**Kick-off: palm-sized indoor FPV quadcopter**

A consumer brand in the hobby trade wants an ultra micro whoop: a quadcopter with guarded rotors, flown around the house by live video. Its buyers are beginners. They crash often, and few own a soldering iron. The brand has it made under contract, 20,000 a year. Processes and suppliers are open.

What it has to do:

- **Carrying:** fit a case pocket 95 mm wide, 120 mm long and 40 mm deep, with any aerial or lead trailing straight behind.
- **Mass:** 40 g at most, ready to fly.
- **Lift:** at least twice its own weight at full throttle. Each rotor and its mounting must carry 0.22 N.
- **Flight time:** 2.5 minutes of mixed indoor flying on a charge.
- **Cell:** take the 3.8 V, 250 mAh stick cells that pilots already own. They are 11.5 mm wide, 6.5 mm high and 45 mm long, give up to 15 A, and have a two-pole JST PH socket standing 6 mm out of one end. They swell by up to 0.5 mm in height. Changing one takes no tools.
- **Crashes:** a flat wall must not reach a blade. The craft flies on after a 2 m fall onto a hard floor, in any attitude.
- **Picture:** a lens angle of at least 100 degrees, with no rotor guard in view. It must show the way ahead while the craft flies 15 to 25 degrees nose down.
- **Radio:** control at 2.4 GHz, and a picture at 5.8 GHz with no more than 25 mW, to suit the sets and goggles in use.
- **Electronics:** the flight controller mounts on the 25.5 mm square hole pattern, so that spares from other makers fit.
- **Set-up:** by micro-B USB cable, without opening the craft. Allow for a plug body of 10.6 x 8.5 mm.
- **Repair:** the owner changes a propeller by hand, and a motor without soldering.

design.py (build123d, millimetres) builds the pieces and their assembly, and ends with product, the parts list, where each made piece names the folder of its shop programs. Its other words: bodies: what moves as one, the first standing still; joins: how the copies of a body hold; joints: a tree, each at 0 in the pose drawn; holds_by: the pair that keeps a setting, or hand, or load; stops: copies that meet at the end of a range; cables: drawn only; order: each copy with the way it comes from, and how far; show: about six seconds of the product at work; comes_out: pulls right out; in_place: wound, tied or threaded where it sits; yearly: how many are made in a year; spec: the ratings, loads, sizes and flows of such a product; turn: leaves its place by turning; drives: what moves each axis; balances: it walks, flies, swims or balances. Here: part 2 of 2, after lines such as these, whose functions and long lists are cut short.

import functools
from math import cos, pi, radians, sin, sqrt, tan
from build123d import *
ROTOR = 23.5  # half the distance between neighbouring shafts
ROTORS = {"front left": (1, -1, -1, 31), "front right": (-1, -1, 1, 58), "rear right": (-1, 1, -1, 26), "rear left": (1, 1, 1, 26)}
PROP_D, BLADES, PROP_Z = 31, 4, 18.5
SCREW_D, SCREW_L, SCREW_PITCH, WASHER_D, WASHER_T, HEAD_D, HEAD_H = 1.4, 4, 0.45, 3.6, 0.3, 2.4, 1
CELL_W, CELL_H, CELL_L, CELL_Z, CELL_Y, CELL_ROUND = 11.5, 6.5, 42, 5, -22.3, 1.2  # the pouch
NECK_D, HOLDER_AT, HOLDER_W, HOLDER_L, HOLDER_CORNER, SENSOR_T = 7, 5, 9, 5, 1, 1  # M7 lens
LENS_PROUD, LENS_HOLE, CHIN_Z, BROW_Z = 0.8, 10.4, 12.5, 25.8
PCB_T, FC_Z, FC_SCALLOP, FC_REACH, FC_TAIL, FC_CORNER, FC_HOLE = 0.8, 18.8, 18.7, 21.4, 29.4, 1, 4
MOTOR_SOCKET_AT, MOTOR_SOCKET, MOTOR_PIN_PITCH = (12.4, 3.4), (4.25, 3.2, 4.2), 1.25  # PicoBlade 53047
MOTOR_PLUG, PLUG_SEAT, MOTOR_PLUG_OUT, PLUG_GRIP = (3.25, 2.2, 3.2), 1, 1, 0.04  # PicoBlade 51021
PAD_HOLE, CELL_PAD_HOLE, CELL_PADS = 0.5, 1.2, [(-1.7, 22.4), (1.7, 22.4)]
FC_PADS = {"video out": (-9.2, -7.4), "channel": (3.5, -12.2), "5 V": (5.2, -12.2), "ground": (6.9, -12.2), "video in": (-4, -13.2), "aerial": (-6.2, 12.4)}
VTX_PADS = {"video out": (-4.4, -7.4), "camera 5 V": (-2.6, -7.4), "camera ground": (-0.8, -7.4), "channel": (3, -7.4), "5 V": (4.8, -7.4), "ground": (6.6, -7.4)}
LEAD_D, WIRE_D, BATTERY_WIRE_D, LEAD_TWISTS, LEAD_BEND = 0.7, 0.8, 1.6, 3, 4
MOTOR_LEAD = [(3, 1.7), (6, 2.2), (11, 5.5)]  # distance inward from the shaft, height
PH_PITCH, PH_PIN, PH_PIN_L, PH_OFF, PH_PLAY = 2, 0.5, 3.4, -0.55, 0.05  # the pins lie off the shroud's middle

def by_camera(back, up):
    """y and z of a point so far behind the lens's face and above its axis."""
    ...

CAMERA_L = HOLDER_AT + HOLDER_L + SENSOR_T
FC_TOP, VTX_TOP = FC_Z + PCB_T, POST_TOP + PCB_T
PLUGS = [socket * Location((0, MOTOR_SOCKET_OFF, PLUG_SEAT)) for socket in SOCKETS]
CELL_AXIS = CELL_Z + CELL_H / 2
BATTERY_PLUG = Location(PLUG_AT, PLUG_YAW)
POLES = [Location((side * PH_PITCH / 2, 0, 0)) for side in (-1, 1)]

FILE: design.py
# ---------------------------------------------------------------- cables

def cable(d, finish, points):
    """A wire through points; at each it heads from the one before to the one after."""
    points = [Vector(point) for point in points]
    ways = [(points[min(k + 1, len(points) - 1)] - points[max(k - 1, 0)]).normalized() for k in range(len(points))]
    return {"d": d, "finish": finish, "through": [["frame", [round(v, 2) for v in point], [round(v, 2) for v in way]] for point, way in zip(points, ways)]}


def motor_leads(side_x, side_y, spin, plug):
    """A twisted pair from the end cap, out of the socket's inner window, under the duct and up into its plug, where the plus lead (red or white) takes pin 1."""
    on_diagonal = lambda inward, z: (side_x * (ROTOR - inward / sqrt(2)), side_y * (ROTOR - inward / sqrt(2)), z)
    back = plug * Location((0, 0, MOTOR_SOCKET[2] - PLUG_SEAT + MOTOR_PLUG_OUT))
    entry = back.position
    twist = radians(360 * LEAD_TWISTS + 90 + 45 * spin)  # ends in line with the plug's pins
    bend = Vector(0, side_y * LEAD_BEND, -LEAD_BEND)
    way = Edge.make_spline([*[on_diagonal(*point) for point in MOTOR_LEAD], entry + bend, entry], [Vector(-side_x, -side_y, -0.5), Vector(0, 0, 1)])
    steps, pair = 6 * LEAD_TWISTS, []
    for half, colour in enumerate(("red", "blue") if spin < 0 else ("white", "black")):
        points = []
        for k in range(steps):
            ahead = way.tangent_at(k / steps)
            across = (Vector(side_x, -side_y, 0) - ahead * ahead.dot(Vector(side_x, -side_y, 0))).normalized()
            turn = pi * half + twist * k / steps
            points.append(way.position_at(k / steps) + (across * cos(turn) + ahead.cross(across) * sin(turn)) * LEAD_D * 0.55)
        pin = back * Location(((0.5 - half) * MOTOR_PIN_PITCH, 0, 0))
        pair.append(cable(LEAD_D, f"{colour} plastic", [*points, pin.position]))
    return pair


def link(colour, name):
    """A wire that rises from the controller and arches over to the transmitter's hole of the same name."""
    start, end = Vector(*FC_PADS[name], VTX_TOP), Vector(*VTX_PADS[name], VTX_TOP)
    crest = (start + end) / 2 + (0, 0, (end - start).length / 2)
    wire = cable(WIRE_D, f"{colour} plastic", [(*FC_PADS[name], FC_TOP), start, crest, end])
    wire["through"][1][2], wire["through"][-1][2] = [0, 0, 1], [0, 0, -1]
    return wire


def camera_lead(colour, x, points):
    return cable(WIRE_D, f"{colour} plastic", [(x, *by_camera(CAMERA_L + WIRE_D / 3, HOLDER_W / 2 - WIRE_D)), *points])


def battery_lead(colour, pad, points, pole):
    """From under the tail, over the cell's cap, and long enough to be bent under into the cell's socket."""
    ends = [(BATTERY_PLUG * pole * Location((0, along, 0))).position for along in (-PH_PITCH, PH_PITCH)]
    return cable(BATTERY_WIRE_D, f"{colour} silicone", [(*pad, FC_Z), *points, *ends])


CABLES = [
    *[wire for (x, y, spin, _), plug in zip(ROTORS.values(), PLUGS) for wire in motor_leads(x, y, spin, plug)],
    *[link(colour, name) for name, colour in (("video out", "yellow"), ("channel", "dark grey"), ("5 V", "red"), ("ground", "black"))],
    camera_lead("red", -3.2, [(-3.2, -21.9, 22.4), (-3.3, -18.5, 25.2), (-3, -11, 26), (*VTX_PADS["camera 5 V"], VTX_TOP)]),
    camera_lead("black", -2, [(-2, -21.9, 22.4), (-2.3, -18.5, 25.4), (-1.2, -11, 26), (*VTX_PADS["camera ground"], VTX_TOP)]),
    camera_lead("yellow", -0.8, [(-0.8, -21.9, 22.4), (-1.2, -19, 25), (-3.4, -15.2, 24.4), (*FC_PADS["video in"], FC_TOP)]),
    battery_lead("red", CELL_PADS[0], [(-1.8, 23.7, 15.4), (-2, 28, 13.4), (-0.6, 36, 13.2), (0, 44, 14)], POLES[0]),
    battery_lead("black", CELL_PADS[1], [(1.4, 23.7, 15.4), (0.2, 28, 13.4), (1.1, 35.2, 13.2), (2.8, 42, 13.8)], POLES[1]),
    cable(LEAD_D, "white plastic", [(*FC_PADS["aerial"], FC_TOP), (-5.2, 15, 23.2), (-3.2, 23, 25.2), (-1.8, 29.6, 25.8), (-0.4, 34.6, 26), (0.6, 38.5, 25.5)]),
]

MOTOR = "coreless brushed motor 7 x 16, 14000 rpm/V, 3.8 V 2 A"
CAMERA_UNIT = "micro FPV camera, PAL, 120 degree lens, 5 V 0.1 A"
CELL = "lithium pouch cell 1S HV 3.8 V 250 mAh 60C with JST PH 2.0 socket"
PLUG = "battery plug, JST PH 2.0 shrouded pins, on a 22 AWG lead"
SMOKED = "#34342f smoked clear plastic"
EACH = range(1, 5)
PROPELLERS = ["Propeller CW-1", "Propeller CCW-1", "Propeller CW-2", "Propeller CCW-2"]
ARMATURES = [[f"Motor {part}-{n}" for part in ("shaft", "commutator", "winding")] for n in EACH]
STATORS = [[f"Motor can-{n}", f"Motor end cap-{n}", f"Motor magnet-{n}", *[f"Motor {part}-{2 * n - k}" for part in ("bearing", "brush") for k in (1, 0)]] for n in EACH]
CELL_PARTS = ["Cell-1", "Cell cap-1", "Cell socket-1", "Cell contact-1", "Cell contact-2"]
UP, DOWN = [0, 0, 1], [0, 0, -1]
SCREW_THREAD = [{"male": True, "d": SCREW_D, "pitch": -SCREW_PITCH, "from": [0, 0, 0], "to": [0, 0, -SCREW_L]}]
FREE_SPEED = 14000 * 3.8 * 6  # degrees a second

product = {
    "name": "Ultra micro FPV whoop drone",
    "yearly": 20000,
    "pieces": {
        "Frame": {"folder": "frame", "material": "PP", "finish": "#e4e4ee plastic"},
        "Canopy": {"folder": "canopy", "material": "PP", "finish": SMOKED},
        "Propeller CW": {"folder": "propeller_cw", "material": "PA6", "finish": SMOKED},
        "Propeller CCW": {"folder": "propeller_ccw", "material": "PA6", "finish": SMOKED},
        "Damper": {"folder": "damper", "material": "silicone", "finish": "black rubber"},
        "Flight controller": {"folder": "flight_controller", "material": "FR4", "finish": "black plastic"},
        "Video transmitter": {"folder": "video_transmitter", "material": "FR4", "finish": "black plastic"},
        "Cell pad": {"folder": "cell_pad", "material": "foam", "finish": "dark grey foam"},
        "Camera pad": {"folder": "camera_pad", "material": "foam", "finish": "dark grey foam"},
        "Motor can": {"bought": MOTOR, "material": "steel", "finish": "nickel", "grams": 0.95},
        "Motor end cap": {"bought": MOTOR, "material": "PA6", "finish": "black plastic", "grams": 0.08},
        "Motor magnet": {"bought": MOTOR, "material": "neodymium", "finish": "nickel", "grams": 1.15},
        "Motor brush": {"bought": MOTOR, "material": "phosphor bronze", "finish": "brass", "grams": 0.002},
        "Motor bearing": {"bought": MOTOR, "material": "sintered bronze", "finish": "bronze", "grams": 0.02},
        "Motor shaft": {"bought": MOTOR, "material": "stainless steel 420", "finish": "steel", "grams": 0.08},
        "Motor commutator": {"bought": MOTOR, "material": "copper", "finish": "copper", "grams": 0.05},
        "Motor winding": {"bought": MOTOR, "material": "copper", "finish": "copper", "grams": 0.45},
        "Processor": {"bought": "microcontroller STM32F303CCT6, LQFP-48", "finish": "black plastic", "grams": 0.18},
        "USB socket": {"bought": "micro-B USB socket, Amphenol 10118194", "material": "stainless steel 304", "finish": "steel", "grams": 0.2},
        "Motor socket": {"bought": "PicoBlade 53047-0210 header, 2 pins at 1.25 mm", "material": "PA6", "finish": "white plastic", "grams": 0.05},
        "Motor plug": {"bought": "PicoBlade 51021-0200 plug, 2 pins at 1.25 mm", "material": "PA6", "finish": "white plastic", "grams": 0.04},
        "Screw": {"bought": "washer-head tapping screw 1.4 x 4, cross recess", "material": "steel", "finish": "blackened steel", "grams": 0.08, "threads": SCREW_THREAD},
        "Wide screw": {"bought": "washer-head tapping screw 1.4 x 4, 5 mm washer, cross recess", "material": "steel", "finish": "blackened steel", "grams": 0.1, "threads": SCREW_THREAD},
        "Video antenna": {"bought": "5.8 GHz sleeve dipole antenna on coaxial cable", "finish": "#2c2a2e plastic", "grams": 0.6},
        "Antenna glue": {"bought": "two-part epoxy resin, one bead", "material": "resin", "finish": "black plastic", "grams": 0.02},
        "Camera": {"bought": CAMERA_UNIT, "material": "ABS", "finish": "black plastic", "grams": 0.9},
        "Camera glass": {"bought": CAMERA_UNIT, "material": "glass", "finish": "clear", "grams": 0.15},
        "Camera board": {"bought": CAMERA_UNIT, "material": "FR4", "finish": "dark green plastic", "grams": 0.35},
        "Cell": {"bought": CELL, "finish": "#26242a plastic", "grams": 6.3},
        "Cell cap": {"bought": CELL, "material": "ABS", "finish": "black plastic", "grams": 0.25},
        "Cell socket": {"bought": CELL, "material": "PA6", "finish": "white plastic", "grams": 0.12},
        "Cell contact": {"bought": CELL, "material": "brass C260", "finish": "tin", "grams": 0.04},
        "Battery plug": {"bought": PLUG, "material": "PA6", "finish": "white plastic", "grams": 0.55},
        "Battery pin": {"bought": PLUG, "material": "brass C260", "finish": "tin", "grams": 0.025},
    },
    "bodies": {"frame": ["Frame-1"], "cell": CELL_PARTS, **{f"{name} rotor": [blades, *armature] for name, blades, armature in zip(ROTORS, PROPELLERS, ARMATURES)}},
    "joins": [
        *[[f"Motor can-{n}", "Frame-1", "press"] for n in EACH],
        *[[blades, f"Motor shaft-{n}", "press"] for n, blades in zip(EACH, PROPELLERS)],
        *[[f"Motor socket-{n}", "Flight controller-1", "solder"] for n in EACH],
        *[[f"Motor plug-{n}", f"Motor socket-{n}", "press"] for n in EACH],  # held by its contacts and a friction lock
        ["Processor-1", "Flight controller-1", "solder"],
        ["USB socket-1", "Flight controller-1", "solder"],
        ["Video antenna-1", "Video transmitter-1", "solder"],
        ["Antenna glue-1", "Video transmitter-1", "glue"],
        ["Antenna glue-1", "Video antenna-1", "glue"],
        ["Cell pad-1", "Frame-1", "press"],
        ["Camera pad-1", "Camera-1", "glue"],  # its own adhesive; the pad presses the camera into its pocket
        # Inside the bought camera, cell and plug
        ["Camera glass-1", "Camera-1", "glue"],
        ["Camera board-1", "Camera-1", "glue"],
        ["Cell cap-1", "Cell-1", "glue"],
        ["Cell socket-1", "Cell cap-1", "glue"],
        *[[f"Cell contact-{n}", "Cell-1", "solder"] for n in (1, 2)],
        *[[f"Battery pin-{n}", "Battery plug-1", "press"] for n in (1, 2)],
    ],
    "joints": [
        *[{"name": name, "type": "hinge", "on": "frame", "moves": f"{name} rotor", "at": [x * ROTOR, y * ROTOR, PROP_Z], "axis": [0, 0, spin]} for name, (x, y, spin, _) in ROTORS.items()],
        {"name": "cell", "type": "slide", "on": "frame", "moves": "cell", "at": [0, 0, CELL_AXIS], "axis": [0, 1, 0], "range": [0, CELL_L], "comes_out": True, "holds_by": ["Cell pad-1", "Cell-1"]},
    ],
    "stops": [{"joint": "cell", "at": 0, "between": ["Cell-1", "Frame-1"]}],
    # 0.68 mN m an ampere: 0.7 A in the hover, 1.5 A at full throttle (40,000 rpm, 0.18 N), 3.7 A to speed up; the speed is that without load
    "drives": [{"joint": name, "by": [f"Motor can-{n}", f"Motor shaft-{n}"], "rated": 0.001, "peak": 0.0025, "speed": FREE_SPEED, "brake": False} for n, name in zip(EACH, ROTORS)],
    "balances": True,
    # Cell rail, 3.8 V, 15 A rated; 3.3 A in the hover, 7 A at full throttle, and 15 A for the 30 ms in which all four rotors speed up:
    #   cell contacts, keyed and latched battery plug, red and black 22 AWG lead, controller J6, 12 A fuse F1.
    #   The plug is the only switch and the hard stop. Parked, it hangs pulled below the antenna; to fly, it is bent under into the cell's socket.
    #   A flight cell has no protection board: the processor watches its voltage, and it is charged off the craft.
    #   Motors 1 to 4: twisted pair, plug, socket J1 to J4, switch Q1 to Q4 (5 A lasting, 20 A in pulses) with a flyback diode. Disarming or a lost signal turns the switches off;
    #   so does the firmware when the gyro shows a crash or a jammed propeller, which would draw 5 A.
    #   Motors 1 and 3 are bought clockwise (red plus, blue minus), 2 and 4 anticlockwise (white plus, black minus). Pin 1 of each socket is the cell's plus, pin 2 the switch.
    #   As on all such craft, the battery plug (2 A) and, at full throttle, the motor plugs (1 A) carry more than their catalogue's lasting current.
    # 5 V rail, 0.25 A, from the step-up converter U5, which holds it down to 2.5 V at the cell: red and black wires to the transmitter, and on from there to the camera.
    # 3.3 V rail, 0.15 A, from the buck-boost converter U6, which holds it down to 2.2 V at the cell; fed by the cell (0.5 A fuse F2, diode D8) or by USB (D9): processor, gyro, receiver and display chip.
    #   On USB alone, motors, camera and transmitter stay dead. The TVS array U7, under the USB socket, clamps its data lines and its 5 V.
    # Video: camera, yellow wire, display chip, yellow wire, transmitter, antenna; the grey wire sets the channel. Radio: white wire aerial, receiver.
    # No brakes, encoders or fans: the gyro closes the loop.
    "cables": CABLES,
    # Boards, camera and battery lead are wired together on the bench, and each motor brings its plug through the socket; here they come one by one
    "order": [
        {"put": ["Frame-1"]},
        {"put": ["Cell pad-1"], "from": DOWN, "travel": 16},
        {"group": "controller", "steps": [
            {"put": ["Flight controller-1"]},
            {"put": ["Processor-1", "USB socket-1"], "from": UP, "travel": 5},
            {"put": [f"Motor socket-{n}" for n in EACH], "from": DOWN, "travel": 5},
            {"put": [f"Damper-{n}" for n in EACH], "from": UP, "travel": 5}]},
        {"put": ["@controller"], "from": UP, "travel": 10},
        {"group": "transmitter", "steps": [{"put": ["Video transmitter-1"]}, {"put": ["Video antenna-1"], "from": UP, "travel": 5}, {"put": ["Antenna glue-1"], "in_place": "poured"}]},
        {"put": ["@transmitter"], "from": UP, "travel": 4},
        {"put": ["Camera-1", "Camera glass-1", "Camera board-1"], "from": UP, "travel": 12},
        {"put": ["Wide screw-1", "Wide screw-2", "Screw-1", "Screw-2"], "from": UP, "travel": 8},
        {"put": ["Camera pad-1"], "from": UP, "travel": 6},
        # The canopy is hooked over the lens with its tail raised, and swung down; it comes off without the camera
        {"put": ["Canopy-1"], "turn": {"at": [0, *by_camera(LENS_PROUD, 0)], "axis": [1, 0, 0], "angle": 8}, "path": [[0, -2, 0.5], [0, 0, 20]]},
        {"put": ["Screw-3"], "from": [1, 0, 0], "travel": 20},
        {"put": ["Screw-4"], "from": [-1, 0, 0], "travel": 20},
        *[{"put": stator + armature, "from": UP, "travel": 24} for stator, armature in zip(STATORS, ARMATURES)],
        {"put": [f"Motor plug-{n}" for n in EACH], "from": DOWN, "travel": 16},
        {"put": PROPELLERS, "from": UP, "travel": 10},
        {"put": CELL_PARTS, "from": [0, 1, 0], "travel": 60},
        {"put": ["Battery plug-1", "Battery pin-1", "Battery pin-2"], "from": [0, 1, 0], "travel": 15},
    ],
    "show": [
        {"light": True, "seconds": 0.5},
        {"move": {name: 360 for name in ROTORS}, "seconds": 1.5},
        {"move": {name: 2160 for name in ROTORS}, "seconds": 2, "steady": True},
        {"move": {name: 3960 + 720 * spin for name, (_, _, spin, _) in ROTORS.items()}, "seconds": 2, "steady": True},
    ],
    "spec": {"grams": 33, "volts": 3.8, "size": [82.6, None, 32], "mates": [["Flight controller-1", "holes 25.5"]],
             "loads": [{"on": blades, "newtons": 0.22, "way": UP} for blades in PROPELLERS]},
}
